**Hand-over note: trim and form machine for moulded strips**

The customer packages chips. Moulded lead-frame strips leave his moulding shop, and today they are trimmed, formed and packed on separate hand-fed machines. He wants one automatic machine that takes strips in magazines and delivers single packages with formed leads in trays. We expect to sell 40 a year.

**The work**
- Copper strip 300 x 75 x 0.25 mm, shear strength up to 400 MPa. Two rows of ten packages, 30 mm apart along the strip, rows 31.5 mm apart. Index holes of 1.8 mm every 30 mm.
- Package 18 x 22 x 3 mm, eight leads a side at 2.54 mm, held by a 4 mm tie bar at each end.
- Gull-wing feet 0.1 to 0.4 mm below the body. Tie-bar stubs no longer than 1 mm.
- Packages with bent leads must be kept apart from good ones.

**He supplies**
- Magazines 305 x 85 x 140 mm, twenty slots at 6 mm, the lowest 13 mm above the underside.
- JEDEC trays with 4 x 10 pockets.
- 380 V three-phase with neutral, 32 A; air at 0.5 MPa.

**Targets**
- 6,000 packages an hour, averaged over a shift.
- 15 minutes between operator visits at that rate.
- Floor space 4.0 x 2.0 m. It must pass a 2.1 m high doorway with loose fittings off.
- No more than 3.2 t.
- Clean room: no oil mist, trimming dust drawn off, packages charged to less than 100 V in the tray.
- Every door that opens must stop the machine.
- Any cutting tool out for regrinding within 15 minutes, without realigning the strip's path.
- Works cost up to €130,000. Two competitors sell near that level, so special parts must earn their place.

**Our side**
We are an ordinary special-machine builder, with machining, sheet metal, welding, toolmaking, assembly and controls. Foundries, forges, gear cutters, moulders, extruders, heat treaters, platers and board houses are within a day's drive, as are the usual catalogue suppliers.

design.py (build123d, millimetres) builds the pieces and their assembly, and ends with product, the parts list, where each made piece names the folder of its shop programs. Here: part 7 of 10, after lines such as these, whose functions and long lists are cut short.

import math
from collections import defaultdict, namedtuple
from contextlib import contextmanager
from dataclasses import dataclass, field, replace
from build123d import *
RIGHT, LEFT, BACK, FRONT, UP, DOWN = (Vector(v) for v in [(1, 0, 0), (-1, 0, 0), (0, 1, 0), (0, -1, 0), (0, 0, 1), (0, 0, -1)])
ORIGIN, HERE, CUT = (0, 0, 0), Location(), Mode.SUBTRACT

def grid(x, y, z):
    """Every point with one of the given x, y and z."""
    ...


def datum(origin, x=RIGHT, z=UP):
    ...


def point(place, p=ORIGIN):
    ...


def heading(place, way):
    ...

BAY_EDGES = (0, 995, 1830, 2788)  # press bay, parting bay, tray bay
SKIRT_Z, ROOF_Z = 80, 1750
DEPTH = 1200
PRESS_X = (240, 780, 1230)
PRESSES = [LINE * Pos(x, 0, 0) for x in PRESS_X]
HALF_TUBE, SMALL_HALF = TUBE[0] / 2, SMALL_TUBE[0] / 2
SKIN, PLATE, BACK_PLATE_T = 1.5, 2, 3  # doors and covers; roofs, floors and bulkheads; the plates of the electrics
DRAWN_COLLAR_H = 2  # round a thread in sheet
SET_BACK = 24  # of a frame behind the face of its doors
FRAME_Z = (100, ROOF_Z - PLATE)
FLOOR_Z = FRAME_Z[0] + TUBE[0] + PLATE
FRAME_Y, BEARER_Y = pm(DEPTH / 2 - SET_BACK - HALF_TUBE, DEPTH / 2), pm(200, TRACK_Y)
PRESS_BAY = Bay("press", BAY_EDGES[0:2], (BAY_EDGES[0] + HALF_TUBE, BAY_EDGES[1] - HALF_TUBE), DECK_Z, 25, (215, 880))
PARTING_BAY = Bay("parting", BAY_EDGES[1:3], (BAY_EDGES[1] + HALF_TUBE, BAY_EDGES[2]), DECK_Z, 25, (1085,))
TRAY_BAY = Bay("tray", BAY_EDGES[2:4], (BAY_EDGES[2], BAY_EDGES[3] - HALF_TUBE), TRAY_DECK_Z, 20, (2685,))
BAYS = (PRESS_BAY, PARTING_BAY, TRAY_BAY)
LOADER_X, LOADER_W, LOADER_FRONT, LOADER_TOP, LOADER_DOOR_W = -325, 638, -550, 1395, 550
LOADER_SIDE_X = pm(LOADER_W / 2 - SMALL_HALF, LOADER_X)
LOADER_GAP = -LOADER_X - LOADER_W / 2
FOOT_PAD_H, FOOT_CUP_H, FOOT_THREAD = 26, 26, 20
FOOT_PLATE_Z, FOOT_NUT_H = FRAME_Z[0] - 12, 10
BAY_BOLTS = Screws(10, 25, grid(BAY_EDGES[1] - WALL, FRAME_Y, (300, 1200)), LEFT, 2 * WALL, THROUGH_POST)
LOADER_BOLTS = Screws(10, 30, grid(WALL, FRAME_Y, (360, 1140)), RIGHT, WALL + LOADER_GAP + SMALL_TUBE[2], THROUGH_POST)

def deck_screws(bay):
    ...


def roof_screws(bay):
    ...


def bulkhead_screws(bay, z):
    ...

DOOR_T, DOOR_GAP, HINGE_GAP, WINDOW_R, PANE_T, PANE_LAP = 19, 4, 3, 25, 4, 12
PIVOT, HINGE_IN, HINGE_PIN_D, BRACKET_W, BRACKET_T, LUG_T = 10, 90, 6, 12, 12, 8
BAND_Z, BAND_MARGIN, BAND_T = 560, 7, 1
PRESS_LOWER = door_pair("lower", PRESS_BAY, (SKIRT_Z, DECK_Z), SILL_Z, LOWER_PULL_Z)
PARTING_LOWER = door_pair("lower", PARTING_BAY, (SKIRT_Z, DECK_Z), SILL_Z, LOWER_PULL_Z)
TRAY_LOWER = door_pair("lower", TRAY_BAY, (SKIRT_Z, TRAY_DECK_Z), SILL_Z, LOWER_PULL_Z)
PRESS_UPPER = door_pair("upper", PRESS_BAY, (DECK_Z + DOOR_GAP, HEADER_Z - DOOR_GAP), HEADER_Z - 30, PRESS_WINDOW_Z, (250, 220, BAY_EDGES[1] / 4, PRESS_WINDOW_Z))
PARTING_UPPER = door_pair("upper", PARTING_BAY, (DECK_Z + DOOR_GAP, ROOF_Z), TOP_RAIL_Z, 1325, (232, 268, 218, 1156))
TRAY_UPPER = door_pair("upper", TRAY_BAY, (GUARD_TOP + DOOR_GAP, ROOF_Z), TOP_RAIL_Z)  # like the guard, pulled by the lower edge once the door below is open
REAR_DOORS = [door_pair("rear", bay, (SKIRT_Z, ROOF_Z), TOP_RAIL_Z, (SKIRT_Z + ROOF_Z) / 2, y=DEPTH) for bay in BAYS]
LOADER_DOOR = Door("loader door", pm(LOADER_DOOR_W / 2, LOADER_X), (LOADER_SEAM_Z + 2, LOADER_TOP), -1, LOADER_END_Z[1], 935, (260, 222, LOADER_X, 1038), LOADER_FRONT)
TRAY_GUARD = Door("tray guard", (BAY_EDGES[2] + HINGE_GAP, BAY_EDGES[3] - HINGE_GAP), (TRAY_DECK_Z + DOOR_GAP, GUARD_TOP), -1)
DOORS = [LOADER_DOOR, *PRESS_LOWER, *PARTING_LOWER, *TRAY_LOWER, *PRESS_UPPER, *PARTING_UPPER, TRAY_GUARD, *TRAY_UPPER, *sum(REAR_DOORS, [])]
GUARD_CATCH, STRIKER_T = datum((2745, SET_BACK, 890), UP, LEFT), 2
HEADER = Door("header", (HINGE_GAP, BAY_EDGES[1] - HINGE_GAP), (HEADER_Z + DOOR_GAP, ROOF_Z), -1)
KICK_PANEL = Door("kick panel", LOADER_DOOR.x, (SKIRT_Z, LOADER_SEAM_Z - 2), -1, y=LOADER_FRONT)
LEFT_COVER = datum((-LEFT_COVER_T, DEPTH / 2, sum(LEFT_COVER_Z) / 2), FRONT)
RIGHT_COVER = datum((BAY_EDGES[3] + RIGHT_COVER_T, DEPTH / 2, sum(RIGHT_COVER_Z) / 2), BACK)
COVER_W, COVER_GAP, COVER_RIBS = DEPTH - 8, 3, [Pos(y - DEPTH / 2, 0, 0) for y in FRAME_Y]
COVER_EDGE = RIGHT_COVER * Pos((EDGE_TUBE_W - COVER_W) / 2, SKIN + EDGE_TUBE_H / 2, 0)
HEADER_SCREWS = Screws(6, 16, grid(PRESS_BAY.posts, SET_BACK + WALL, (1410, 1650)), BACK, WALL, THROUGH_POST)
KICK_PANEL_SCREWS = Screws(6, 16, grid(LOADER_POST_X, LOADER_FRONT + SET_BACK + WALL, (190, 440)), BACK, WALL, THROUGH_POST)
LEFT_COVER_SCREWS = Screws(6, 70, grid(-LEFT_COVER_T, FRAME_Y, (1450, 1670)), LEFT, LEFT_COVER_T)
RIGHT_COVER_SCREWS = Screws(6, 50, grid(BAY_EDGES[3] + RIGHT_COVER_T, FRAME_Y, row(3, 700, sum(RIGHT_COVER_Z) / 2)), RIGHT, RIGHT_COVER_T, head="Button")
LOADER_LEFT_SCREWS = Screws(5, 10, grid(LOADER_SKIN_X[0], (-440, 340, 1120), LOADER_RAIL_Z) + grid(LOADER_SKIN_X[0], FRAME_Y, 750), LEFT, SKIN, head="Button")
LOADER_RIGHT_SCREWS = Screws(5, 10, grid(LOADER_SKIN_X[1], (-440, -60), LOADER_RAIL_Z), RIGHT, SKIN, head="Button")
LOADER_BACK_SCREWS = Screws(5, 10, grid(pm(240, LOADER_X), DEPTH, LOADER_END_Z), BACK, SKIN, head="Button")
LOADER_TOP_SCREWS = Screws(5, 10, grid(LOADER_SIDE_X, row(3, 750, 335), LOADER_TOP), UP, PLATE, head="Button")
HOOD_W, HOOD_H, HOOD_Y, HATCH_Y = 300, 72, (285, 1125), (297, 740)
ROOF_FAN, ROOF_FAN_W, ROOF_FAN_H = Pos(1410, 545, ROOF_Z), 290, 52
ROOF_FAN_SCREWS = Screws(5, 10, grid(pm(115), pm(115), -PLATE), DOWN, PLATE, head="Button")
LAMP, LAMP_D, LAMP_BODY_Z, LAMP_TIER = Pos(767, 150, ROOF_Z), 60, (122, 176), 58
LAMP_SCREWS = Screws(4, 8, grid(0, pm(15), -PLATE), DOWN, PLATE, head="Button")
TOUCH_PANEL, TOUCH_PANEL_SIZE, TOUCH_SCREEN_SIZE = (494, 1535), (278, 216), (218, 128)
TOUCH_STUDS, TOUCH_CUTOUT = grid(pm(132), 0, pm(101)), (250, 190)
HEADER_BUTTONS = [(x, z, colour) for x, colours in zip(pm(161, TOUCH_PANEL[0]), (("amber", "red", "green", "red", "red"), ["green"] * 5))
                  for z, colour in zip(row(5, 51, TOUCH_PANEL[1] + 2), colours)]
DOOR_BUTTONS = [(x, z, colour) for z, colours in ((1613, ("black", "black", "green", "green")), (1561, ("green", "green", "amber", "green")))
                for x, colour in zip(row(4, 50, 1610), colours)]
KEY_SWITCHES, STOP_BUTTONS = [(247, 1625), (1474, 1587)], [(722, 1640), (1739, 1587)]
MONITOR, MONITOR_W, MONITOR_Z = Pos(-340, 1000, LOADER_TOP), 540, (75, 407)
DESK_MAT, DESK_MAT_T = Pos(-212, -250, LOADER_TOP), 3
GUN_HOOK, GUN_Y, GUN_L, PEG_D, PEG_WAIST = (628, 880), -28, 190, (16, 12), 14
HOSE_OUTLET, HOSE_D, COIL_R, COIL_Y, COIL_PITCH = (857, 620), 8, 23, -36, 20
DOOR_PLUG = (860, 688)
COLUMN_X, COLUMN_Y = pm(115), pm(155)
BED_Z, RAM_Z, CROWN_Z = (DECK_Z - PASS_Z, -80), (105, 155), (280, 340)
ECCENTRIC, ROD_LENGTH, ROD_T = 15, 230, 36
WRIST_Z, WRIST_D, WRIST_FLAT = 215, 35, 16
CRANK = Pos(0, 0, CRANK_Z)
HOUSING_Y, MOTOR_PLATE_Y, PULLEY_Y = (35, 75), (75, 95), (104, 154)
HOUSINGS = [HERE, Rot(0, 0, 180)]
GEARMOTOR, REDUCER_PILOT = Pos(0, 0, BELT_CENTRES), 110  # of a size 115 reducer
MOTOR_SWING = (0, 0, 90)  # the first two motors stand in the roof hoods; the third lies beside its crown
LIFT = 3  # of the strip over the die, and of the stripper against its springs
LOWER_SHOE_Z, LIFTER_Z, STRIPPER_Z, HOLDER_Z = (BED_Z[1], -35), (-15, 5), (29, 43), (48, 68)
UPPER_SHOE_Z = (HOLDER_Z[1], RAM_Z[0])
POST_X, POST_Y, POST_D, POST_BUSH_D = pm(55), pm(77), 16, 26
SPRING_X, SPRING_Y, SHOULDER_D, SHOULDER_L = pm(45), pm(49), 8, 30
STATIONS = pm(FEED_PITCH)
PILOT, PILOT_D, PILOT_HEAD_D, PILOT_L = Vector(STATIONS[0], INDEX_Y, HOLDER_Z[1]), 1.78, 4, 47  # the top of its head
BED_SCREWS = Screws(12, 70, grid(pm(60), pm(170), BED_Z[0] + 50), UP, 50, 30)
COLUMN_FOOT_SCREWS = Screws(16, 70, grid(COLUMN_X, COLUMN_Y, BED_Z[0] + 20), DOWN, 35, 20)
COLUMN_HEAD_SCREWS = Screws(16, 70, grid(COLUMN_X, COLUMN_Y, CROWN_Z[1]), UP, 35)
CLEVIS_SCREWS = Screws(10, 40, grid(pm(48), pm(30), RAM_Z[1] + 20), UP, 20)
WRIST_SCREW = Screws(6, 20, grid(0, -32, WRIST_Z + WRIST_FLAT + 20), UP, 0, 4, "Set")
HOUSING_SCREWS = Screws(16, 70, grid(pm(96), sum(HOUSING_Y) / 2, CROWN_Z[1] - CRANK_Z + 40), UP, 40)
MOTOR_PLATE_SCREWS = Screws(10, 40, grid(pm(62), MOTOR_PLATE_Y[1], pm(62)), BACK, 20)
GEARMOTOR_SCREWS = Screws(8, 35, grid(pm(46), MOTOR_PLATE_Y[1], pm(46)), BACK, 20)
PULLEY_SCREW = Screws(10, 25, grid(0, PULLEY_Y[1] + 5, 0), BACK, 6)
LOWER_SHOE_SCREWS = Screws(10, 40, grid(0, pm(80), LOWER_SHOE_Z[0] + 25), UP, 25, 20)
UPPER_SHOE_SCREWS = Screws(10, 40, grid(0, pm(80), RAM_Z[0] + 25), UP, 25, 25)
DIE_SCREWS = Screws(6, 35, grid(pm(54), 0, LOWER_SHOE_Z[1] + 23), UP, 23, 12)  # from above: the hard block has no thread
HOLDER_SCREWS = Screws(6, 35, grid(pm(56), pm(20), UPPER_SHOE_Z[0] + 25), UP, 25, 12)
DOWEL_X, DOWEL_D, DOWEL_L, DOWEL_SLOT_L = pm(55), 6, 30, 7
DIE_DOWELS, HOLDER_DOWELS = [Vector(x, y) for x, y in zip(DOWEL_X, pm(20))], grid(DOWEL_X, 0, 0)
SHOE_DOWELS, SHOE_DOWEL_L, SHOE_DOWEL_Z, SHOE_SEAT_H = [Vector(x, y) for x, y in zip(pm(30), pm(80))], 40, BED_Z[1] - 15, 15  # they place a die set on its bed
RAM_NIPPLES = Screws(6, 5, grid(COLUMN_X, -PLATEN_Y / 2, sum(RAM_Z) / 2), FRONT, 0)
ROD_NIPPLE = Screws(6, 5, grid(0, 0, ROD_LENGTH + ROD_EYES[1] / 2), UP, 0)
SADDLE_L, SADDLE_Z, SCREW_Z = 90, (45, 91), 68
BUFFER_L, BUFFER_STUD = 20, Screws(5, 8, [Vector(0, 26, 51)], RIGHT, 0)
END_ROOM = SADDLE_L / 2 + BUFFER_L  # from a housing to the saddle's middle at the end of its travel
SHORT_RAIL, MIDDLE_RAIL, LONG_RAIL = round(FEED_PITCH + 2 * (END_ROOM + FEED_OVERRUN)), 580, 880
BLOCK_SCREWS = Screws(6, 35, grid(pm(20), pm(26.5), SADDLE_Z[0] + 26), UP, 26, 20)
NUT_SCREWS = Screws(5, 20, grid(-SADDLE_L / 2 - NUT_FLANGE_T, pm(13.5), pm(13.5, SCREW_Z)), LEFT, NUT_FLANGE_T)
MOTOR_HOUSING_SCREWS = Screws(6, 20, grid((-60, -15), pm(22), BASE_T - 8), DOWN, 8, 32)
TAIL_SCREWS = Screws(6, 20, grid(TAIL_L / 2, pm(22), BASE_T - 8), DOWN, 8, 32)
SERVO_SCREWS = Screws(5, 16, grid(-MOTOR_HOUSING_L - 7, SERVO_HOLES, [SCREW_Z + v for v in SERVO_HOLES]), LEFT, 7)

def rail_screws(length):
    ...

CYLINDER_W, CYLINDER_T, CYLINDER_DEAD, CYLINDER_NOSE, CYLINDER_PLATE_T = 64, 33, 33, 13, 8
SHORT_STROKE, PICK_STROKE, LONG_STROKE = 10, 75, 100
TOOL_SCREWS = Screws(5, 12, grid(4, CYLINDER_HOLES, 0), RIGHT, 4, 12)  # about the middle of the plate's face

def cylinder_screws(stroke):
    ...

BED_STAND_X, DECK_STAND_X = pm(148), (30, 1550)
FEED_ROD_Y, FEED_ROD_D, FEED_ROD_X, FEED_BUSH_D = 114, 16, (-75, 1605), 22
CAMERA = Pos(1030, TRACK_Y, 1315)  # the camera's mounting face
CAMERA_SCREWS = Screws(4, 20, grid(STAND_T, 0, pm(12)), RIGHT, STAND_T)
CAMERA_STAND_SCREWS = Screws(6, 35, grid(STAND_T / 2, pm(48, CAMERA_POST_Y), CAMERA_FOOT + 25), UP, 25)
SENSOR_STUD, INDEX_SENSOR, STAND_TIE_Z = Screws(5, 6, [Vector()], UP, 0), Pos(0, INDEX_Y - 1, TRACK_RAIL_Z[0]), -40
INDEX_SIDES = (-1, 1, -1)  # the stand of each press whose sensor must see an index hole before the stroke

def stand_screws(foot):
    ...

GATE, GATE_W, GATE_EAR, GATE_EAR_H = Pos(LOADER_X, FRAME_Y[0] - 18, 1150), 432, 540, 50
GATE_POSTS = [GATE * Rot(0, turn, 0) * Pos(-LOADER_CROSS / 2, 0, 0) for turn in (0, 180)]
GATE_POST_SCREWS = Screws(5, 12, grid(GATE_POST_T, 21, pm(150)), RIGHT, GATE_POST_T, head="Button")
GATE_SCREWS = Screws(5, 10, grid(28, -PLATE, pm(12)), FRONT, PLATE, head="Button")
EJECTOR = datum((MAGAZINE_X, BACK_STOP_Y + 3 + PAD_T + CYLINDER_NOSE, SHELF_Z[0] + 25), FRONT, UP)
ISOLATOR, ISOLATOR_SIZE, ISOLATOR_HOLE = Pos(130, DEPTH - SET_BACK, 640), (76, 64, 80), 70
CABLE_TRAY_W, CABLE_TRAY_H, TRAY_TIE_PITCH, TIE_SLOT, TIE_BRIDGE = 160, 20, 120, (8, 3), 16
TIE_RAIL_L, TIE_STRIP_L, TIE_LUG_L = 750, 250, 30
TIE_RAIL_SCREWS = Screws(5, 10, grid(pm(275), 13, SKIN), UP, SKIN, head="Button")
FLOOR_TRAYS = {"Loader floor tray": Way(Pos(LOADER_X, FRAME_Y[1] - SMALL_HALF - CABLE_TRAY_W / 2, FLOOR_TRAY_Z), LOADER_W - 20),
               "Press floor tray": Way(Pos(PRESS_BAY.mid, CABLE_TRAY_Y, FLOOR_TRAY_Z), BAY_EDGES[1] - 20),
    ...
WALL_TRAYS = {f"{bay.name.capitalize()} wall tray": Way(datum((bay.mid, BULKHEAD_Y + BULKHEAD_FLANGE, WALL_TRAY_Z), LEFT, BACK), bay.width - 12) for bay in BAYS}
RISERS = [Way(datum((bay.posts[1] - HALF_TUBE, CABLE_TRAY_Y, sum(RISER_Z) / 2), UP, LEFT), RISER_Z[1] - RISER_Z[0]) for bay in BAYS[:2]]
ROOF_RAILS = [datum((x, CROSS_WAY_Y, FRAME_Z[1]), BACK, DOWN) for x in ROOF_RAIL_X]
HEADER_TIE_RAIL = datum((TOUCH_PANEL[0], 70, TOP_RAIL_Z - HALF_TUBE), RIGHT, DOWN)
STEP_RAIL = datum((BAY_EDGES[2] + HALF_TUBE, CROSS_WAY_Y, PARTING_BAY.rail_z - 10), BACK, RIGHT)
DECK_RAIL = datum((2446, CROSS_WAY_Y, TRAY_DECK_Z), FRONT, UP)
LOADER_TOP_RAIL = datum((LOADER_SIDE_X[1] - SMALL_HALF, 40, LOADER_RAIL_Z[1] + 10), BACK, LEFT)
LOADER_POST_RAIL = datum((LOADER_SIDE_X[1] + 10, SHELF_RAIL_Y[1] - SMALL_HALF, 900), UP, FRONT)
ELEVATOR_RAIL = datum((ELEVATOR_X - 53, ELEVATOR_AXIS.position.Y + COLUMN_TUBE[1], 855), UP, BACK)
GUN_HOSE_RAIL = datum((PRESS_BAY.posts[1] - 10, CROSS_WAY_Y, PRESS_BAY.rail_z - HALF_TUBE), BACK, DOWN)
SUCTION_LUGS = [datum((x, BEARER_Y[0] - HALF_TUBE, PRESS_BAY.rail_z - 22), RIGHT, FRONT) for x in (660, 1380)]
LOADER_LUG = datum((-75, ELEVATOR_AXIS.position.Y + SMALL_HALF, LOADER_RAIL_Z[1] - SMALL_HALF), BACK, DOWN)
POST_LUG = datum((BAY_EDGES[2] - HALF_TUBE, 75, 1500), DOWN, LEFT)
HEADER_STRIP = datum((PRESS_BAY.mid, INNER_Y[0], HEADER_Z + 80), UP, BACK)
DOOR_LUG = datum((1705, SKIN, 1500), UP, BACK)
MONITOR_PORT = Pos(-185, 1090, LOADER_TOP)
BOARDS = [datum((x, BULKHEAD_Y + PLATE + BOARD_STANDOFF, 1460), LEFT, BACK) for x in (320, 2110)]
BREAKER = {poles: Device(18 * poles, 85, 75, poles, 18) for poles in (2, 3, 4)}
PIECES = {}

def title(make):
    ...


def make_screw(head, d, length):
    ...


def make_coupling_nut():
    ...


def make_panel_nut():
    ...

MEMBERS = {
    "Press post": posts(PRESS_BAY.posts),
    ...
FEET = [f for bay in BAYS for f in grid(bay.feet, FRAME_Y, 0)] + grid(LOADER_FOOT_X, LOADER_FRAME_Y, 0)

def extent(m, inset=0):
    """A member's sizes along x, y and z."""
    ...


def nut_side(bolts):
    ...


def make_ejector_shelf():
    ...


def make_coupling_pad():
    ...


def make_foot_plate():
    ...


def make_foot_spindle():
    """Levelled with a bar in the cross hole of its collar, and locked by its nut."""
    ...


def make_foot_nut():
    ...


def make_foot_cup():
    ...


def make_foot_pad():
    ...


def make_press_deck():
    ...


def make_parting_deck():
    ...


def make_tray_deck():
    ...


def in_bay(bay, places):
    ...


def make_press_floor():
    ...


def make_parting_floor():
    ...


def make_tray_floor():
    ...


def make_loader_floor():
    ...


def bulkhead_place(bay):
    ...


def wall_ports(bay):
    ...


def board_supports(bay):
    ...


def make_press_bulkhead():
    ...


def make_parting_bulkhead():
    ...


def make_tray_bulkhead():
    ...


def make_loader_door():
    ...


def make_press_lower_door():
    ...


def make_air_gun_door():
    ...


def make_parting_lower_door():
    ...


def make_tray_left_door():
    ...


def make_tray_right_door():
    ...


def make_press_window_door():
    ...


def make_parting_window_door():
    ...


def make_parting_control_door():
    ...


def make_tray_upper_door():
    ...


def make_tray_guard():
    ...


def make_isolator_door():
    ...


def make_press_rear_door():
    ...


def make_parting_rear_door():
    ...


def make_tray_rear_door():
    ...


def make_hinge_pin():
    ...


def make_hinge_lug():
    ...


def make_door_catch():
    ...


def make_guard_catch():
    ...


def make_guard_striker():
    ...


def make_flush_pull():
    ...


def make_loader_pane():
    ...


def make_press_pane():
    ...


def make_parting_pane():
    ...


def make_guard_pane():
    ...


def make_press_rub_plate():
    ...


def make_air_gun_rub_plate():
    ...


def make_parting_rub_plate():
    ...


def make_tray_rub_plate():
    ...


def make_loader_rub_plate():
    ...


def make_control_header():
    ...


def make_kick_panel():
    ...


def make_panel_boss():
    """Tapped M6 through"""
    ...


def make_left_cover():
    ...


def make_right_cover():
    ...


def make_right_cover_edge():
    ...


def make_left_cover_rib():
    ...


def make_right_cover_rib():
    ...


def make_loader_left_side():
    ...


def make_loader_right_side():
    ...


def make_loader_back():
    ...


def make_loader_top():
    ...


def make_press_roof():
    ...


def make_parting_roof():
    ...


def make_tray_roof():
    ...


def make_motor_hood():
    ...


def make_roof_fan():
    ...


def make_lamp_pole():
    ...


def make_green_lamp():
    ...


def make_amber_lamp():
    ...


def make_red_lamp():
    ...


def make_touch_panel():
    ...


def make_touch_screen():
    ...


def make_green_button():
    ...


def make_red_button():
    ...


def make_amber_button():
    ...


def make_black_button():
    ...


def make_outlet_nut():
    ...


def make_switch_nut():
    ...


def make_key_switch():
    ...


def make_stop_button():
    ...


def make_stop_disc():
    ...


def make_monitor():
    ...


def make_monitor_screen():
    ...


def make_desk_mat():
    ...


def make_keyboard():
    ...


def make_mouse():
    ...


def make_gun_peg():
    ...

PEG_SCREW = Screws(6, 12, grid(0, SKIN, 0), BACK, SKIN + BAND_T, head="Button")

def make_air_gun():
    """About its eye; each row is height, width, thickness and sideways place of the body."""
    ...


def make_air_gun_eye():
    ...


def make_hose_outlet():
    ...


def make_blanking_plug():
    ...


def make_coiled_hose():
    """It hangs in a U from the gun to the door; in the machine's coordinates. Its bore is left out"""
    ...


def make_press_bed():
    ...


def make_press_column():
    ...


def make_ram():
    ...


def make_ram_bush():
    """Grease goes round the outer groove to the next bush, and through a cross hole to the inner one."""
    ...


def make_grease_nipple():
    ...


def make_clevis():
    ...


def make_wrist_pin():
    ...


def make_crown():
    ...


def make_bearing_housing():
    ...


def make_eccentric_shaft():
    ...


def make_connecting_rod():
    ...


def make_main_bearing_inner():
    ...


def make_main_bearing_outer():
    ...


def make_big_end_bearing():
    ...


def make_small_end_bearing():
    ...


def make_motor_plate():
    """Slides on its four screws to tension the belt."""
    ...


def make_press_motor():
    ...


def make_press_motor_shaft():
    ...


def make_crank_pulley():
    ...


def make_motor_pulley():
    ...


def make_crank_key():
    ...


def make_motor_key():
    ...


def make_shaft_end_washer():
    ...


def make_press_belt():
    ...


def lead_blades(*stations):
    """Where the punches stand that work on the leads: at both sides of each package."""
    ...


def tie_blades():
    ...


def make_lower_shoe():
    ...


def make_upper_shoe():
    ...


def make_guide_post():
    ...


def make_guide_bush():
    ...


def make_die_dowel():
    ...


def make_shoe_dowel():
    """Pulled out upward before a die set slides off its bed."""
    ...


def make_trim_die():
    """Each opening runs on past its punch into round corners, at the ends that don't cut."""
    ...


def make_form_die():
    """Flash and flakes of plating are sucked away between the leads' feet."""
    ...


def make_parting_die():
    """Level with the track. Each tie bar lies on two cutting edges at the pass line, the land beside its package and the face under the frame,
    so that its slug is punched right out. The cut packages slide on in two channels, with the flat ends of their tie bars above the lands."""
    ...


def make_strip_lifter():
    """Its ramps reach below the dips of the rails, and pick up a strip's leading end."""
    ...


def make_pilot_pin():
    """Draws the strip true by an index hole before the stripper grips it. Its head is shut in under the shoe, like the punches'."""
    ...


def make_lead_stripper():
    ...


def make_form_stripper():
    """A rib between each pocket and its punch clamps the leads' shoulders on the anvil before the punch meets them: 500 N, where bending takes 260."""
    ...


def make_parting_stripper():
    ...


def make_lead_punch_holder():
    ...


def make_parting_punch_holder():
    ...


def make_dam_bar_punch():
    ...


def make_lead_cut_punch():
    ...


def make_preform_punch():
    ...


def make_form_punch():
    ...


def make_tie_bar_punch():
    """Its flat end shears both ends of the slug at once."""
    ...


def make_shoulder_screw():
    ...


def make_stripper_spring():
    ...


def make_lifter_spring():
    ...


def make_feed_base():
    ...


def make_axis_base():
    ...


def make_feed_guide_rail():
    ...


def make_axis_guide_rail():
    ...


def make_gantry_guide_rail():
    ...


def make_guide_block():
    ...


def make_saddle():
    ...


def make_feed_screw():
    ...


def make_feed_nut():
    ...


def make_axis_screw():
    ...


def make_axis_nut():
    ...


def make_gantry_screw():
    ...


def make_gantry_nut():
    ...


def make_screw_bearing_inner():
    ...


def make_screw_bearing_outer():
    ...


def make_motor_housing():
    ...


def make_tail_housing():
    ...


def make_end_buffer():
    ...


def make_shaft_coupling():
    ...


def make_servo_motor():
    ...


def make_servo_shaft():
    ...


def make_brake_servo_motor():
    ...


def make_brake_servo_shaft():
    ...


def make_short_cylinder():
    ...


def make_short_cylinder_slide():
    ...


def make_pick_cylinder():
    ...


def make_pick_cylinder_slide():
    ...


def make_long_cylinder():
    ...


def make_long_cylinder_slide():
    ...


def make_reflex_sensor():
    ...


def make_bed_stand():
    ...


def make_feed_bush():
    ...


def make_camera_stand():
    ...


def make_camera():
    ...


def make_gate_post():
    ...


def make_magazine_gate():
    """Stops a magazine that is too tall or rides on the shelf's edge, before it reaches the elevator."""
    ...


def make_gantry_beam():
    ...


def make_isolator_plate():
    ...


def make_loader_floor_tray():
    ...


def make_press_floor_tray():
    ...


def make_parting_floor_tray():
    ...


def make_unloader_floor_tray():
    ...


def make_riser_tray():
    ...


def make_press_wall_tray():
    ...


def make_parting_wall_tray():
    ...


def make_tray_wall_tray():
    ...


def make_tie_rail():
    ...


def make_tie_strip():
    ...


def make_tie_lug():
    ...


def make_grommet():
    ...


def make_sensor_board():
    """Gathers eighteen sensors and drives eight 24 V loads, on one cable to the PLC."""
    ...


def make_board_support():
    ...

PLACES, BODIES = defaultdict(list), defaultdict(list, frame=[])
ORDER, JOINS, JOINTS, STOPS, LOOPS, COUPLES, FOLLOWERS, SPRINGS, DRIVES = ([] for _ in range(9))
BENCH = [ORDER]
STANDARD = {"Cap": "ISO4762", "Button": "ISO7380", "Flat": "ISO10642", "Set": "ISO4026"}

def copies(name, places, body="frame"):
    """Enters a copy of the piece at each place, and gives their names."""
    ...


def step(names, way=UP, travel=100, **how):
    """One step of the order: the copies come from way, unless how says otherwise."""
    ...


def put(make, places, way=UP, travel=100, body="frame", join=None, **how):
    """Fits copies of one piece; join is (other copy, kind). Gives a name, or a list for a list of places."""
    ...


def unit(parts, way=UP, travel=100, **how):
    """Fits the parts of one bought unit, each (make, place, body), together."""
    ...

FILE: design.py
def fasten(s, place=HERE, body="frame", singly=False, travel=0):
    """Drives a pattern of screws; singly where each is brought in by a step of its own. Cap and set screws get medium thread locker."""
    s, size = s.at(place), f"M{s.d}x{s.length}"
    PIECES[f"{s.head} screw {size}"] = {"bought": f"{STANDARD[s.head]} {size}"}
    names = copies(f"{s.head} screw {size}", [Plane(p, z_dir=s.out).location for p in s.points], body)
    for batch in [[name] for name in names] if singly else [names]:
        step(batch, s.out, travel or s.length + s.sink + 2)
    return names


@contextmanager
def group(name, way=UP, travel=100, **how):
    """What is fitted inside is built aside, and then goes in as one."""
    BENCH.append([])
    yield
    steps = BENCH.pop()
    BENCH[-1].append({"group": name, "steps": steps})
    step(["@" + name], way, travel, **how)


def joint(name, kind, on, at, axis, travel=None, **words):
    """A joint that moves the body of its own name."""
    JOINTS.append({"name": name, "type": kind, "on": on, "moves": name, "at": at, "axis": axis, **({"range": travel} if travel else {}), **words})


def drive(name, by, rated, peak, speed, brake=False):
    DRIVES.append({"joint": name, "by": by, "rated": rated, "peak": peak, "speed": speed, "brake": brake})


def spots(place, points):
    return [place * Pos(p) for p in points]


def placed(make):
    piece = make()
    return [place * piece for place in PLACES[title(make)]]


def screws(head, d, length):
    piece = make_screw(head, d, length)
    return [place * piece for place in PLACES[f"{head} screw M{d}x{length}"]]


WELDED = {}  # each frame member's middle and sizes


def touching(centre, sizes):
    """The frame members that meet a box face to face."""
    found = []
    for name, (other, other_sizes) in WELDED.items():
        shared = sorted((a + b) / 2 - abs(d) for a, b, d in zip(sizes, other_sizes, centre - other))
        if shared[0] > -0.01 and shared[1] > 1:
            found.append(name)
    return found


def weld_on(make, at, way, seam=ORIGIN):
    """Welds a piece to the frame member that lies at its point seam."""
    return put(make, at, way, join=(touching(point(at, seam), ORIGIN)[0], "weld"))


def weld_cable_ways(x0, x1, floors, trays):
    """Stitch-welds the floors, cable trays and tie rails of one frame."""
    for make, seams, path in floors:
        sheet = put(make, HERE, path=path)
        JOINS.extend([sheet, touching(seam, ORIGIN)[0], "weld"] for seam in seams)
    for tray in trays:
        at, length = FLOOR_TRAYS[title(tray)]
        name = put(tray, at)
        JOINS.extend([name, post, "weld"] for post in touching(point(at, (0, 0, CABLE_TRAY_H / 2)), (length, CABLE_TRAY_W, CABLE_TRAY_H)))
    for at, _ in RISERS:
        if x0 < at.position.X < x1:
            weld_on(make_riser_tray, at, LEFT, (PRESS_BAY.rail_z - at.position.Z, 0, 0))
    for make, places in ((make_tie_rail, (HEADER_TIE_RAIL, GUN_HOSE_RAIL, STEP_RAIL, LOADER_TOP_RAIL, LOADER_POST_RAIL, ELEVATOR_RAIL)),
                         (make_tie_lug, (POST_LUG, LOADER_LUG, *SUCTION_LUGS))):
        for at in places:
            if x0 < at.position.X < x1:
                weld_on(make, at, heading(at, UP))
    if x0 < HEADER_STRIP.position.X < x1:
        weld_on(make_tie_strip, HEADER_STRIP, BACK, (HALF_TUBE - TIE_STRIP_L / 2, 0, 0))


def weld_frame(x0, x1, floors, *trays):
    """MIG-welds the frame that stands between x0 and x1, with its foot plates and hinge pins; the feet follow the paint."""
    for name, m in MEMBERS.items():
        for centre in (c for c in m.centres if x0 < c.X < x1):
            way = (FRONT if centre.Y < DEPTH / 2 else BACK) if m.axis == "x" else (LEFT if centre.X < (x0 + x1) / 2 else RIGHT)
            copy, = copies(name, Pos(centre))
            step([copy], {"Loader door post": FRONT, "Elevator column": FRONT, "Shelf rail": BACK}.get(name, way))
            JOINS.extend([copy, other, "weld"] for other in touching(centre, extent(m)))
            WELDED[copy] = (centre, extent(m))
    feet = [Pos(f) for f in FEET if x0 < f.X < x1]
    hinges = [(h, door.out) for door in DOORS if x0 < door.place.position.X < x1 for h in door.hinges]
    for at in feet:
        weld_on(make_foot_plate, at, DOWN, (0, 0, FRAME_Z[0]))
    for at, out in hinges:
        weld_on(make_hinge_pin, at, out, (0, SET_BACK - PIVOT, 0))
    if x0 < LOADER_X < x1:
        put(make_ejector_shelf, EJECTOR, RIGHT, join=("Elevator column-1", "weld"))
        for q in LOADER_BOLTS.points:
            weld_on(make_coupling_pad, Pos(0, q.Y, q.Z), RIGHT, (-LOADER_GAP, 0, 0))
    if x0 < ISOLATOR.position.X < x1:
        weld_on(make_isolator_plate, ISOLATOR, BACK, (HALF_TUBE - ISOLATOR.position.X, 0, 0))
    weld_cable_ways(x0, x1, floors, trays)
    for at in feet:
        with group(f"foot {len(PLACES['Foot cup']) + 1}", DOWN, 60):
            cup = put(make_foot_cup, at * Pos(0, 0, FOOT_PAD_H))
            put(make_foot_spindle, at, join=(cup, "press"))
            put(make_foot_nut, at * Pos(0, 0, FOOT_PLATE_Z - FOOT_NUT_H))
            put(make_foot_pad, at, DOWN, join=(cup, "glue"))


def bolt_frames(bolts):
    fasten(bolts, singly=True)
    for q in nut_side(bolts).points:
        put(make_coupling_nut, Plane(q, z_dir=-bolts.out).location, -bolts.out, 130)


def fit_deck(bay, deck, way):
    fit_electrics(bay)
    put(deck, HERE, way, 1050)
    fasten(deck_screws(bay))


def floor_seams(make, bay):
    """A floor slides in from the front, with its collars clear of the sills."""
    return make, grid(bay.mid, FRAME_Y, FLOOR_Z - PLATE), [UP * 2 * DRAWN_COLLAR_H, FRONT * DEPTH]


def fit_frames():
    with group("press frame"):
        weld_frame(*PRESS_BAY.edges, [floor_seams(make_press_floor, PRESS_BAY)], make_press_floor_tray)
        fit_deck(PRESS_BAY, make_press_deck, LEFT)
    with group("unloader frame", UP, 1700):
        weld_frame(BAY_EDGES[1], BAY_EDGES[3], [floor_seams(make_parting_floor, PARTING_BAY), floor_seams(make_tray_floor, TRAY_BAY)],
                   make_parting_floor_tray, make_unloader_floor_tray)
        fit_deck(TRAY_BAY, make_tray_deck, RIGHT)
        fit_deck(PARTING_BAY, make_parting_deck, LEFT)
        put(make_tie_rail, DECK_RAIL)
        fasten(TIE_RAIL_SCREWS, DECK_RAIL)
    bolt_frames(BAY_BOLTS)


def fit_loader():
    with group("loader", LEFT, 300):
        weld_frame(2 * LOADER_X, 0, [(make_loader_floor, grid(LOADER_SIDE_X, 0, FRAME_Z[0]), [LEFT * DEPTH])], make_loader_floor_tray)
        fit_magazine_handling()
    bolt_frames(LOADER_BOLTS)
    for at in GATE_POSTS:
        put(make_gate_post, at, heading(at, RIGHT))
        fasten(GATE_POST_SCREWS, at)
    put(make_magazine_gate, GATE, FRONT)
    fasten(GATE_SCREWS.at(*GATE_POSTS))


def fit_bulkheads():
    for bay, make, tray in zip(BAYS, (make_press_bulkhead, make_parting_bulkhead, make_tray_bulkhead), (make_press_wall_tray, make_parting_wall_tray, make_tray_wall_tray)):
        with group(title(make).lower(), UP, 1000):
            sheet = put(make, bulkhead_place(bay))
            put(tray, WALL_TRAYS[title(tray)].place, BACK, join=(sheet, "weld"))
        fasten(bulkhead_screws(bay, bay.deck + PLATE))
        put(make_grommet, wall_ports(bay), BACK, 20, join=(sheet, "snap"))
        for at in in_bay(bay, BOARDS):
            supports = put(make_board_support, board_supports(bay), BACK, 20, join=(sheet, "snap"))
            board = put(make_sensor_board, at, BACK, 40)
            JOINS.extend([board, support, "snap"] for support in supports)


def on_front(spot, y=0):
    return Pos(spot[0], y, spot[1])


def fit_controls(panel, buttons, key_switch, stop, body):
    for colour, make in (("green", make_green_button), ("red", make_red_button), ("amber", make_amber_button), ("black", make_black_button)):
        if places := [on_front(b) for b in buttons if b[2] == colour]:
            put(make, places, FRONT, body=body, join=(panel, "snap"))
    put(make_key_switch, on_front(key_switch), FRONT, body=body)
    put(make_stop_disc, on_front(stop), FRONT, body=body)
    put(make_stop_button, on_front(stop, -1), FRONT, body=body)
    put(make_switch_nut, [on_front(key_switch, SKIN), on_front(stop, SKIN)], BACK, body=body)


def fit_air_gun(leaf, body):
    peg = put(make_gun_peg, on_front(GUN_HOOK), FRONT, body=body)
    fasten(PEG_SCREW, on_front(GUN_HOOK), body)
    outlet = put(make_hose_outlet, on_front(HOSE_OUTLET, -BAND_T), FRONT, body=body)
    put(make_outlet_nut, on_front(HOSE_OUTLET, SKIN), BACK, body=body)
    put(make_blanking_plug, on_front(DOOR_PLUG), FRONT, body=body, join=(leaf, "snap"))
    gun, eye = unit([(make, on_front(GUN_HOOK, GUN_Y), body) for make in (make_air_gun, make_air_gun_eye)], path=[UP * 3, FRONT * 60])
    hose = put(make_coiled_hose, HERE, body=body, join=(outlet, "press"), in_place="threaded")  # both ends are held by push-in collets
    JOINS.extend([[eye, peg, "linked"], [hose, gun, "press"]])  # the gun only hangs on its peg, and lifts off


def copy_at(name, place):
    return f"{name}-{[q.position for q in PLACES[name]].index(place.position) + 1}"


def catch_of(door):
    return copy_at("Door catch", door.catch) if door.catch_z else "Guard catch-1"


def hang(door, make, glazing=None, rub=None):
    """Builds a door on the bench and lowers it onto its pins."""
    body = door.name
    with group(body, path=[UP * (BRACKET_T + 2), door.out * 600]):
        leaf = shuts = put(make, door.place, body=body)
        put(make_hinge_lug, [h * Pos(0, 0, (BRACKET_T + LUG_T) / 2) for h in door.hinges], -door.out, body=body, join=(leaf, "weld"))
        if door is PARTING_UPPER[1]:
            put(make_tie_lug, DOOR_LUG, BACK, body=body, join=(leaf, "weld"))
        if glazing:
            put(glazing, door.upright(door.local(*door.window[2:]) if door.window else ORIGIN), -door.out, body=body, join=(leaf, "glue"))
        if rub:
            put(rub, door.upright(ORIGIN), door.out, body=body, join=(leaf, "glue"))
        if door.pull_z:
            put(make_flush_pull, door.place * Pos(door.pull), door.out, body=body, join=(leaf, "snap"))
        if door is TRAY_GUARD:
            shuts = put(make_guard_striker, GUARD_CATCH * Pos(0, SKIN + PANE_T - SET_BACK, 0), BACK, body=body, join=("Guard pane-1", "glue"))
        if door is PARTING_UPPER[1]:
            fit_controls(leaf, DOOR_BUTTONS, KEY_SWITCHES[1], STOP_BUTTONS[1], body)
        if door is PRESS_LOWER[1]:
            fit_air_gun(leaf, body)
    joint(body, "hinge", "frame", point(door.hinges[0]), heading(door.place, DOWN), (0, door.swing), lifts_off=True)
    STOPS.append({"joint": body, "at": 0, "between": [shuts, catch_of(door)]})


def weld_bosses(panel, fixing):
    """A boss behind a front panel for each screw that comes through a post."""
    put(make_panel_boss, [datum(q + FRONT * fixing.grip, z=FRONT) for q in fixing.points], BACK, join=(panel, "weld"))


def railed_roof(make, rail):
    """A tie rail is spot-welded under each roof."""
    sheet = put(make, HERE)
    put(make_tie_rail, rail, DOWN, join=(sheet, "weld"))
    return sheet


def fit_covers():
    for make, fixing in ((make_loader_back, LOADER_BACK_SCREWS), (make_loader_left_side, LOADER_LEFT_SCREWS), (make_loader_top, LOADER_TOP_SCREWS)):
        put(make, HERE, fixing.out, 400)
        fasten(fixing)
    put(make_loader_right_side, HERE, FRONT, 600)
    fasten(LOADER_RIGHT_SCREWS)
    with group("kick panel", FRONT):
        panel = put(make_kick_panel, KICK_PANEL.place)
        weld_bosses(panel, KICK_PANEL_SCREWS)
        put(make_loader_rub_plate, KICK_PANEL.place, FRONT, join=(panel, "glue"))
    fasten(KICK_PANEL_SCREWS)
    with group("left cover", LEFT):
        put(make_left_cover_rib, [LEFT_COVER * place for place in COVER_RIBS], RIGHT, join=(put(make_left_cover, LEFT_COVER), "weld"))
    fasten(LEFT_COVER_SCREWS)
    with group("right cover", RIGHT):
        seam = (put(make_right_cover, RIGHT_COVER), "weld")
        put(make_right_cover_edge, COVER_EDGE, LEFT, join=seam)
        put(make_right_cover_rib, [RIGHT_COVER * place for place in COVER_RIBS], LEFT, join=seam)
    fasten(RIGHT_COVER_SCREWS)
    with group("press roof"):
        sheet = railed_roof(make_press_roof, ROOF_RAILS[0])
        put(make_motor_hood, [datum((x, sum(HOOD_Y) / 2, ROOF_Z + HOOD_H), RIGHT, BACK) for x in PRESS_X[:2]], join=(sheet, "weld"))
        tiers = [(make, LAMP * Pos(0, 0, LAMP_BODY_Z[1] + k * LAMP_TIER), "frame") for k, make in enumerate((make_green_lamp, make_amber_lamp, make_red_lamp))]
        unit([(make_lamp_pole, LAMP, "frame"), *tiers])
        fasten(LAMP_SCREWS, LAMP)
    with group("parting roof"):
        railed_roof(make_parting_roof, ROOF_RAILS[1])
        put(make_roof_fan, ROOF_FAN)
        fasten(ROOF_FAN_SCREWS, ROOF_FAN)
    with group("tray roof"):
        railed_roof(make_tray_roof, ROOF_RAILS[2])
    for bay in BAYS:
        fasten(roof_screws(bay))
        fasten(bulkhead_screws(bay, ROOF_Z))
    put(make_grommet, MONITOR_PORT, UP, 20, join=("Loader top-1", "snap"))
    monitor, _ = unit([(make_monitor, MONITOR, "frame"), (make_monitor_screen, MONITOR, "frame")])
    JOINS.append([monitor, "Loader top-1", "rests"])
    mat = put(make_desk_mat, DESK_MAT, join=("Loader top-1", "rests"))
    put(make_keyboard, DESK_MAT * Pos(-68, 0, DESK_MAT_T), join=(mat, "rests"))
    put(make_mouse, DESK_MAT * Pos(80, 170, DESK_MAT_T), join=(mat, "rests"))


def fit_doors():
    """The rear doors come last, once the machine is wired."""
    for door in DOORS:
        put(*((make_door_catch, door.catch) if door.catch_z else (make_guard_catch, GUARD_CATCH)), door.out)
    hang(LOADER_DOOR, make_loader_door, make_loader_pane)
    hang(PRESS_LOWER[0], make_press_lower_door, rub=make_press_rub_plate)
    hang(PRESS_LOWER[1], make_air_gun_door, rub=make_air_gun_rub_plate)
    for door in PARTING_LOWER:
        hang(door, make_parting_lower_door, rub=make_parting_rub_plate)
    for door, make in zip(TRAY_LOWER, (make_tray_left_door, make_tray_right_door)):
        hang(door, make, rub=make_tray_rub_plate)
    for door in PRESS_UPPER:
        hang(door, make_press_window_door, make_press_pane)
    for door, make in zip(PARTING_UPPER, (make_parting_window_door, make_parting_control_door)):
        hang(door, make, make_parting_pane)
    hang(TRAY_GUARD, make_tray_guard, make_guard_pane)
    for door in TRAY_UPPER:
        hang(door, make_tray_upper_door)
    with group("header", FRONT, 600):
        panel = put(make_control_header, HEADER.place)
        weld_bosses(panel, HEADER_SCREWS)
        JOINS.append([*unit([(make, on_front(TOUCH_PANEL), "frame") for make in (make_touch_panel, make_touch_screen)], FRONT), "glue"])
        put(make_panel_nut, [on_front(TOUCH_PANEL, SKIN) * datum(stud, z=BACK) for stud in TOUCH_STUDS], BACK)
        fit_controls(panel, HEADER_BUTTONS, KEY_SWITCHES[0], STOP_BUTTONS[0], "frame")
    fasten(HEADER_SCREWS)
    for pair, make in zip(REAR_DOORS, (make_press_rear_door, make_parting_rear_door, make_tray_rear_door)):
        for door in pair:
            hang(door, make_isolator_door if door is REAR_DOORS[0][0] else make)


def fit_floater(make, spring, at, body, carrier, shoe_z, plate_z, way):
    """A sprung plate of a die set, hung on four shoulder screws."""
    seats = grid(SPRING_X, SPRING_Y, 0)
    springs = put(spring, spots(at * Pos(0, 0, min(shoe_z, plate_z)), seats), way, body=carrier)
    plate = put(make, at, way, 150, body)
    upright = HERE if way.Z > 0 else Rot(180, 0, 0)
    bolts = put(make_shoulder_screw, [q * upright for q in spots(at * Pos(0, 0, shoe_z + way.Z * SHOULDER_L), seats)], way, body=carrier)
    for name, seat in zip(springs, seats):
        SPRINGS.append({"copy": name, "from": [carrier, point(at, seat + UP * shoe_z)], "to": [body, point(at, seat + UP * plate_z)]})
    joint(body, "slide", carrier, point(at, (0, 0, plate_z)), -way, (0, LIFT))
    STOPS.append({"joint": body, "at": 0, "between": [plate, bolts[0]]})
    return plate


def fit_die_set(n):
    at, ram = PRESSES[n - 1], f"ram {n}"
    die, holder, stripper_plate, punches = [
        (make_trim_die, make_lead_punch_holder, make_lead_stripper, zip((make_dam_bar_punch, make_lead_cut_punch), map(lead_blades, STATIONS))),
        (make_form_die, make_lead_punch_holder, make_form_stripper, zip((make_preform_punch, make_form_punch), map(lead_blades, STATIONS))),
        (make_parting_die, make_parting_punch_holder, make_parting_stripper, [(make_tie_bar_punch, tie_blades())])][n - 1]
    with group(f"die set {n}", FRONT, 700):
        shoe = put(make_lower_shoe, at)
        put(make_guide_post, spots(at, grid(POST_X, POST_Y, LOWER_SHOE_Z[0] + 1)), join=(shoe, "press"))
        put(make_die_dowel, spots(at * Pos(0, 0, LOWER_SHOE_Z[1] - DOWEL_L / 2), DIE_DOWELS), join=(shoe, "press"))
        insert = put(die, at, UP, 150)
        fasten(DIE_SCREWS, at)
        if die is not make_parting_die:
            lifter = fit_floater(make_strip_lifter, make_lifter_spring, at, f"lifter {n}", "frame", LOWER_SHOE_Z[1], LIFTER_Z[0], UP)
        with group(f"upper die {n}"):
            shoe = put(make_upper_shoe, at, body=ram)
            put(make_guide_bush, spots(at, grid(POST_X, POST_Y, UPPER_SHOE_Z[0])), DOWN, body=ram, join=(shoe, "press"))
            put(make_die_dowel, spots(at * Pos(0, 0, UPPER_SHOE_Z[0] - DOWEL_L / 2), HOLDER_DOWELS), DOWN, body=ram, join=(shoe, "press"))
            with group(f"punches {n}", DOWN):
                put(holder, at, body=ram)
                for punch, blades in punches:
                    put(punch, [at * b for b in blades], body=ram)
                put(make_pilot_pin, at * Pos(PILOT), body=ram)
            fasten(HOLDER_SCREWS, at, ram)
            plate = fit_floater(stripper_plate, make_stripper_spring, at, f"stripper {n}", ram, UPPER_SHOE_Z[0], STRIPPER_Z[1], DOWN)
    for q in spots(at * Pos(0, 0, SHOE_DOWEL_Z), SHOE_DOWELS):
        put(make_shoe_dowel, q, UP, 108, join=(f"Press bed-{n}", "press"))
    fasten(LOWER_SHOE_SCREWS, at, singly=True, travel=108)
    fasten(UPPER_SHOE_SCREWS, at, ram, singly=True)
    FOLLOWERS.append({"joint": f"stripper {n}", "between": [plate, insert], "toward": -1})
    if die is not make_parting_die:
        FOLLOWERS.append({"joint": f"lifter {n}", "between": [lifter, plate], "toward": -1})


def fit_pulley(make, key, at, body):
    put(key, at, heading(at, UP), 20, body)
    name = put(make, at, BACK, body=body)
    put(make_shaft_end_washer, at, BACK, body=body)
    fasten(PULLEY_SCREW, at, body)
    return name


def index_sensor(n):
    side = INDEX_SIDES[n - 1]
    return PRESSES[n - 1] * INDEX_SENSOR * datum((BED_STAND_X[side > 0], 0, 0), RIGHT * side)


def fit_nipples(s, at, body):
    put(make_grease_nipple, [at * Plane(q, z_dir=s.out).location for q in s.points], s.out, 20, body)

def fit_press(n):
    at = PRESSES[n - 1]
    ram, link, crank, motor = (f"{name} {n}" for name in ("ram", "rod", "crank", "press motor"))
    axle = at * CRANK
    plate = axle * Rot(0, MOTOR_SWING[n - 1], 0)
    with group(f"press {n}", path=[LEFT * 10, UP * 950]):
        put(make_press_bed, at)
        for x in BED_STAND_X:
            fit_stand(make_bed_stand, at * Pos(x, 0, 0), BED_Z[1])
        put(make_reflex_sensor, index_sensor(n))
        put(make_press_column, spots(at, grid(COLUMN_X, COLUMN_Y, 0)))
        fasten(COLUMN_FOOT_SCREWS, at)
        with group(ram, UP, 250):
            slide = put(make_ram, at, body=ram)
            put(make_ram_bush, spots(at, grid(COLUMN_X, COLUMN_Y, RAM_Z[1])), body=ram, join=(slide, "press"))
            fit_nipples(RAM_NIPPLES, at, ram)
            put(make_clevis, at, body=ram)
            fasten(CLEVIS_SCREWS, at, ram)
        put(make_crown, at)
        fasten(COLUMN_HEAD_SCREWS, at)
        with group(crank, UP, 200):
            shaft = put(make_eccentric_shaft, axle, body=crank)
            with group(link, FRONT):
                conrod = put(make_connecting_rod, at * Pos(0, 0, WRIST_Z), body=link)
                put(make_big_end_bearing, axle * Pos(0, 0, ECCENTRIC), FRONT, body=link, join=(conrod, "press"))
                put(make_small_end_bearing, at * Pos(0, 0, WRIST_Z), FRONT, body=link, join=(conrod, "press"))
                fit_nipples(ROD_NIPPLE, at * Pos(0, 0, WRIST_Z), link)
            for side in HOUSINGS:
                seat, out = axle * side * datum((0, HOUSING_Y[0], 0), z=BACK), heading(side, BACK)
                with group(f"main bearing {len(PLACES['Bearing housing']) + 1}", out, 130):  # a sleeve reaches the inner ring through the housing
                    housing = put(make_bearing_housing, axle * side)
                    inner, outer = unit([(make_main_bearing_inner, seat, crank), (make_main_bearing_outer, seat, "frame")], -out)
                JOINS.extend([[housing, outer, "press"], [inner, shaft, "press"]])
        fasten(HOUSING_SCREWS.at(*HOUSINGS), axle)
        put(make_wrist_pin, at * Pos(0, 0, WRIST_Z), FRONT, 260, ram)
        fasten(WRIST_SCREW, at, ram)
        put(make_motor_plate, plate, path=[BACK * 45, UP * 4, BACK * 100])
        fasten(MOTOR_PLATE_SCREWS, plate)
        by = unit([(make_press_motor, plate * GEARMOTOR, "frame"), (make_press_motor_shaft, plate * GEARMOTOR, motor)], FRONT)
        fasten(GEARMOTOR_SCREWS, plate * GEARMOTOR)
        wheels = [fit_pulley(make_motor_pulley, make_motor_key, plate * GEARMOTOR, motor), fit_pulley(make_crank_pulley, make_crank_key, axle, crank)]
        belt = put(make_press_belt, plate, in_place="wound")  # an endless belt, slid on slack with the two pulleys
    fasten(BED_SCREWS, at, singly=True)
    joint(crank, "hinge", "frame", point(axle), BACK)
    joint(link, "hinge", crank, point(axle, (0, 0, ECCENTRIC)), BACK)
    joint(ram, "slide", "frame", point(at, (0, 0, RAM_Z[0])), UP, (-2 * ECCENTRIC, 0))
    joint(motor, "hinge", "frame", point(plate * GEARMOTOR, (0, MOTOR_PLATE_Y[0], 0)), BACK)
    LOOPS.append({"between": [link, ram], "at": point(at, (0, 0, WRIST_Z)), "axis": BACK})
    COUPLES.append({"follows": motor, "drive": crank, "between": wheels, "belt": belt})
    drive(crank, by, 180, 520, 600, brake=True)  # 9.55 N m x 20 x 0.94; 100 strokes a minute


def fit_axis(name, at, length, home, way, reach, braked=False):
    """A ball-screw axis, built on the bench. Its saddle is drawn at home, and runs from buffer to buffer."""
    base, rail, screw, nut, lead = {
        SHORT_RAIL: (make_feed_base, make_feed_guide_rail, make_feed_screw, make_feed_nut, 5),
        MIDDLE_RAIL: (make_axis_base, make_axis_guide_rail, make_axis_screw, make_axis_nut, 5),
        LONG_RAIL: (make_gantry_beam, make_gantry_guide_rail, make_gantry_screw, make_gantry_nut, 16)}[length]
    case, shaft = (make_brake_servo_motor, make_brake_servo_shaft) if braked else (make_servo_motor, make_servo_shaft)
    rotor, saddle, axle, tail = f"{name} screw", at * Pos(home, 0, 0), at * Pos(0, 0, SCREW_Z), at * Pos(length, 0, 0)
    along, up = heading(at, RIGHT), heading(at, UP)
    with group(f"{name} axis", way, reach):
        put(base, at)
        put(rail, at, up)
        fasten(rail_screws(length), at)
        put(make_guide_block, saddle, along, length, name)
        with group(rotor, up):
            spindle, ball = unit([(screw, axle, rotor), (nut, saddle, name)])
            put(make_saddle, saddle, along, length + SADDLE_L, name)
            fasten(NUT_SCREWS, saddle, name)
            for housing, end, out in ((make_motor_housing, at, LEFT), (make_tail_housing, tail, RIGHT)):
                seat = end * datum((0, 0, SCREW_Z), BACK, out)
                inner, outer = unit([(make_screw_bearing_inner, seat, rotor), (make_screw_bearing_outer, seat, "frame")], heading(at, out))
                JOINS.append([inner, spindle, "press"])
                with group(f"{name} {title(housing).lower()}", heading(at, out)):
                    put(housing, end, join=(outer, "press"))
                    put(make_end_buffer, end * datum(BUFFER_STUD.points[0], BACK, -out), heading(at, -out))
        fasten(MOTOR_HOUSING_SCREWS, at)
        fasten(TAIL_SCREWS, tail)
        fasten(BLOCK_SCREWS, saddle, name)
        coupling = put(make_shaft_coupling, axle, -along, body=rotor, join=(spindle, "clamp"))
        by = unit([(case, at, "frame"), (shaft, axle, rotor)], -along)
        JOINS.append([coupling, by[1], "clamp"])
        fasten(SERVO_SCREWS, at)
    joint(name, "slide", "frame", point(saddle, (0, 0, SADDLE_Z[0])), along, (END_ROOM - home, length - END_ROOM - home))
    joint(rotor, "hinge", "frame", point(axle), along)
    COUPLES.append({"follows": rotor, "drive": name, "ratio": -360 / lead, "between": [spindle, ball], "unit": True})
    thrust = round(0.9 * 2 * math.pi * 1270 / lead)  # from 1.27 N m
    drive(name, by, thrust, 3 * thrust, 50 * lead, braked)


def fit_cylinder(name, at, stroke, out, tool, on="frame", speed=200):
    """A guided cylinder with the tool on its plate, drawn retracted, or extended by out to its end or onto the work. Gives the tool's place."""
    case, slide = {SHORT_STROKE: (make_short_cylinder, make_short_cylinder_slide), PICK_STROKE: (make_pick_cylinder, make_pick_cylinder_slide),
                   LONG_STROKE: (make_long_cylinder, make_long_cylinder_slide)}[stroke]
    plate = at * Pos(CYLINDER_NOSE + out, 0, CYLINDER_T / 2)
    with group(name, heading(at, UP), 60):
        by = unit([(case, at, on), (slide, plate, name)])
        put(tool, plate, heading(at, RIGHT), body=name)
        fasten(TOOL_SCREWS, plate, name)
    fasten(cylinder_screws(stroke), at, on)
    joint(name, "slide", on, point(at, (0, 0, CYLINDER_T / 2)), heading(at, RIGHT), (-out, 0 if out else stroke))
    drive(name, by, 75, 100, speed)  # pull and push at 0.5 MPa
    return plate


def fit_stand(make, at, foot):
    with group(f"stand {len(PLACES['Feed bush']) + 1}"):
        stand = put(make, at)
        put(make_feed_bush, at * Pos(0, FEED_ROD_Y, 0), RIGHT, join=(stand, "press"))
    fasten(stand_screws(foot), at, singly=True)


def fit_camera():
    with group("camera", RIGHT, 300):
        put(make_camera_stand, CAMERA)
        put(make_camera, CAMERA, LEFT)
        fasten(CAMERA_SCREWS, CAMERA)
    fasten(CAMERA_STAND_SCREWS, CAMERA)
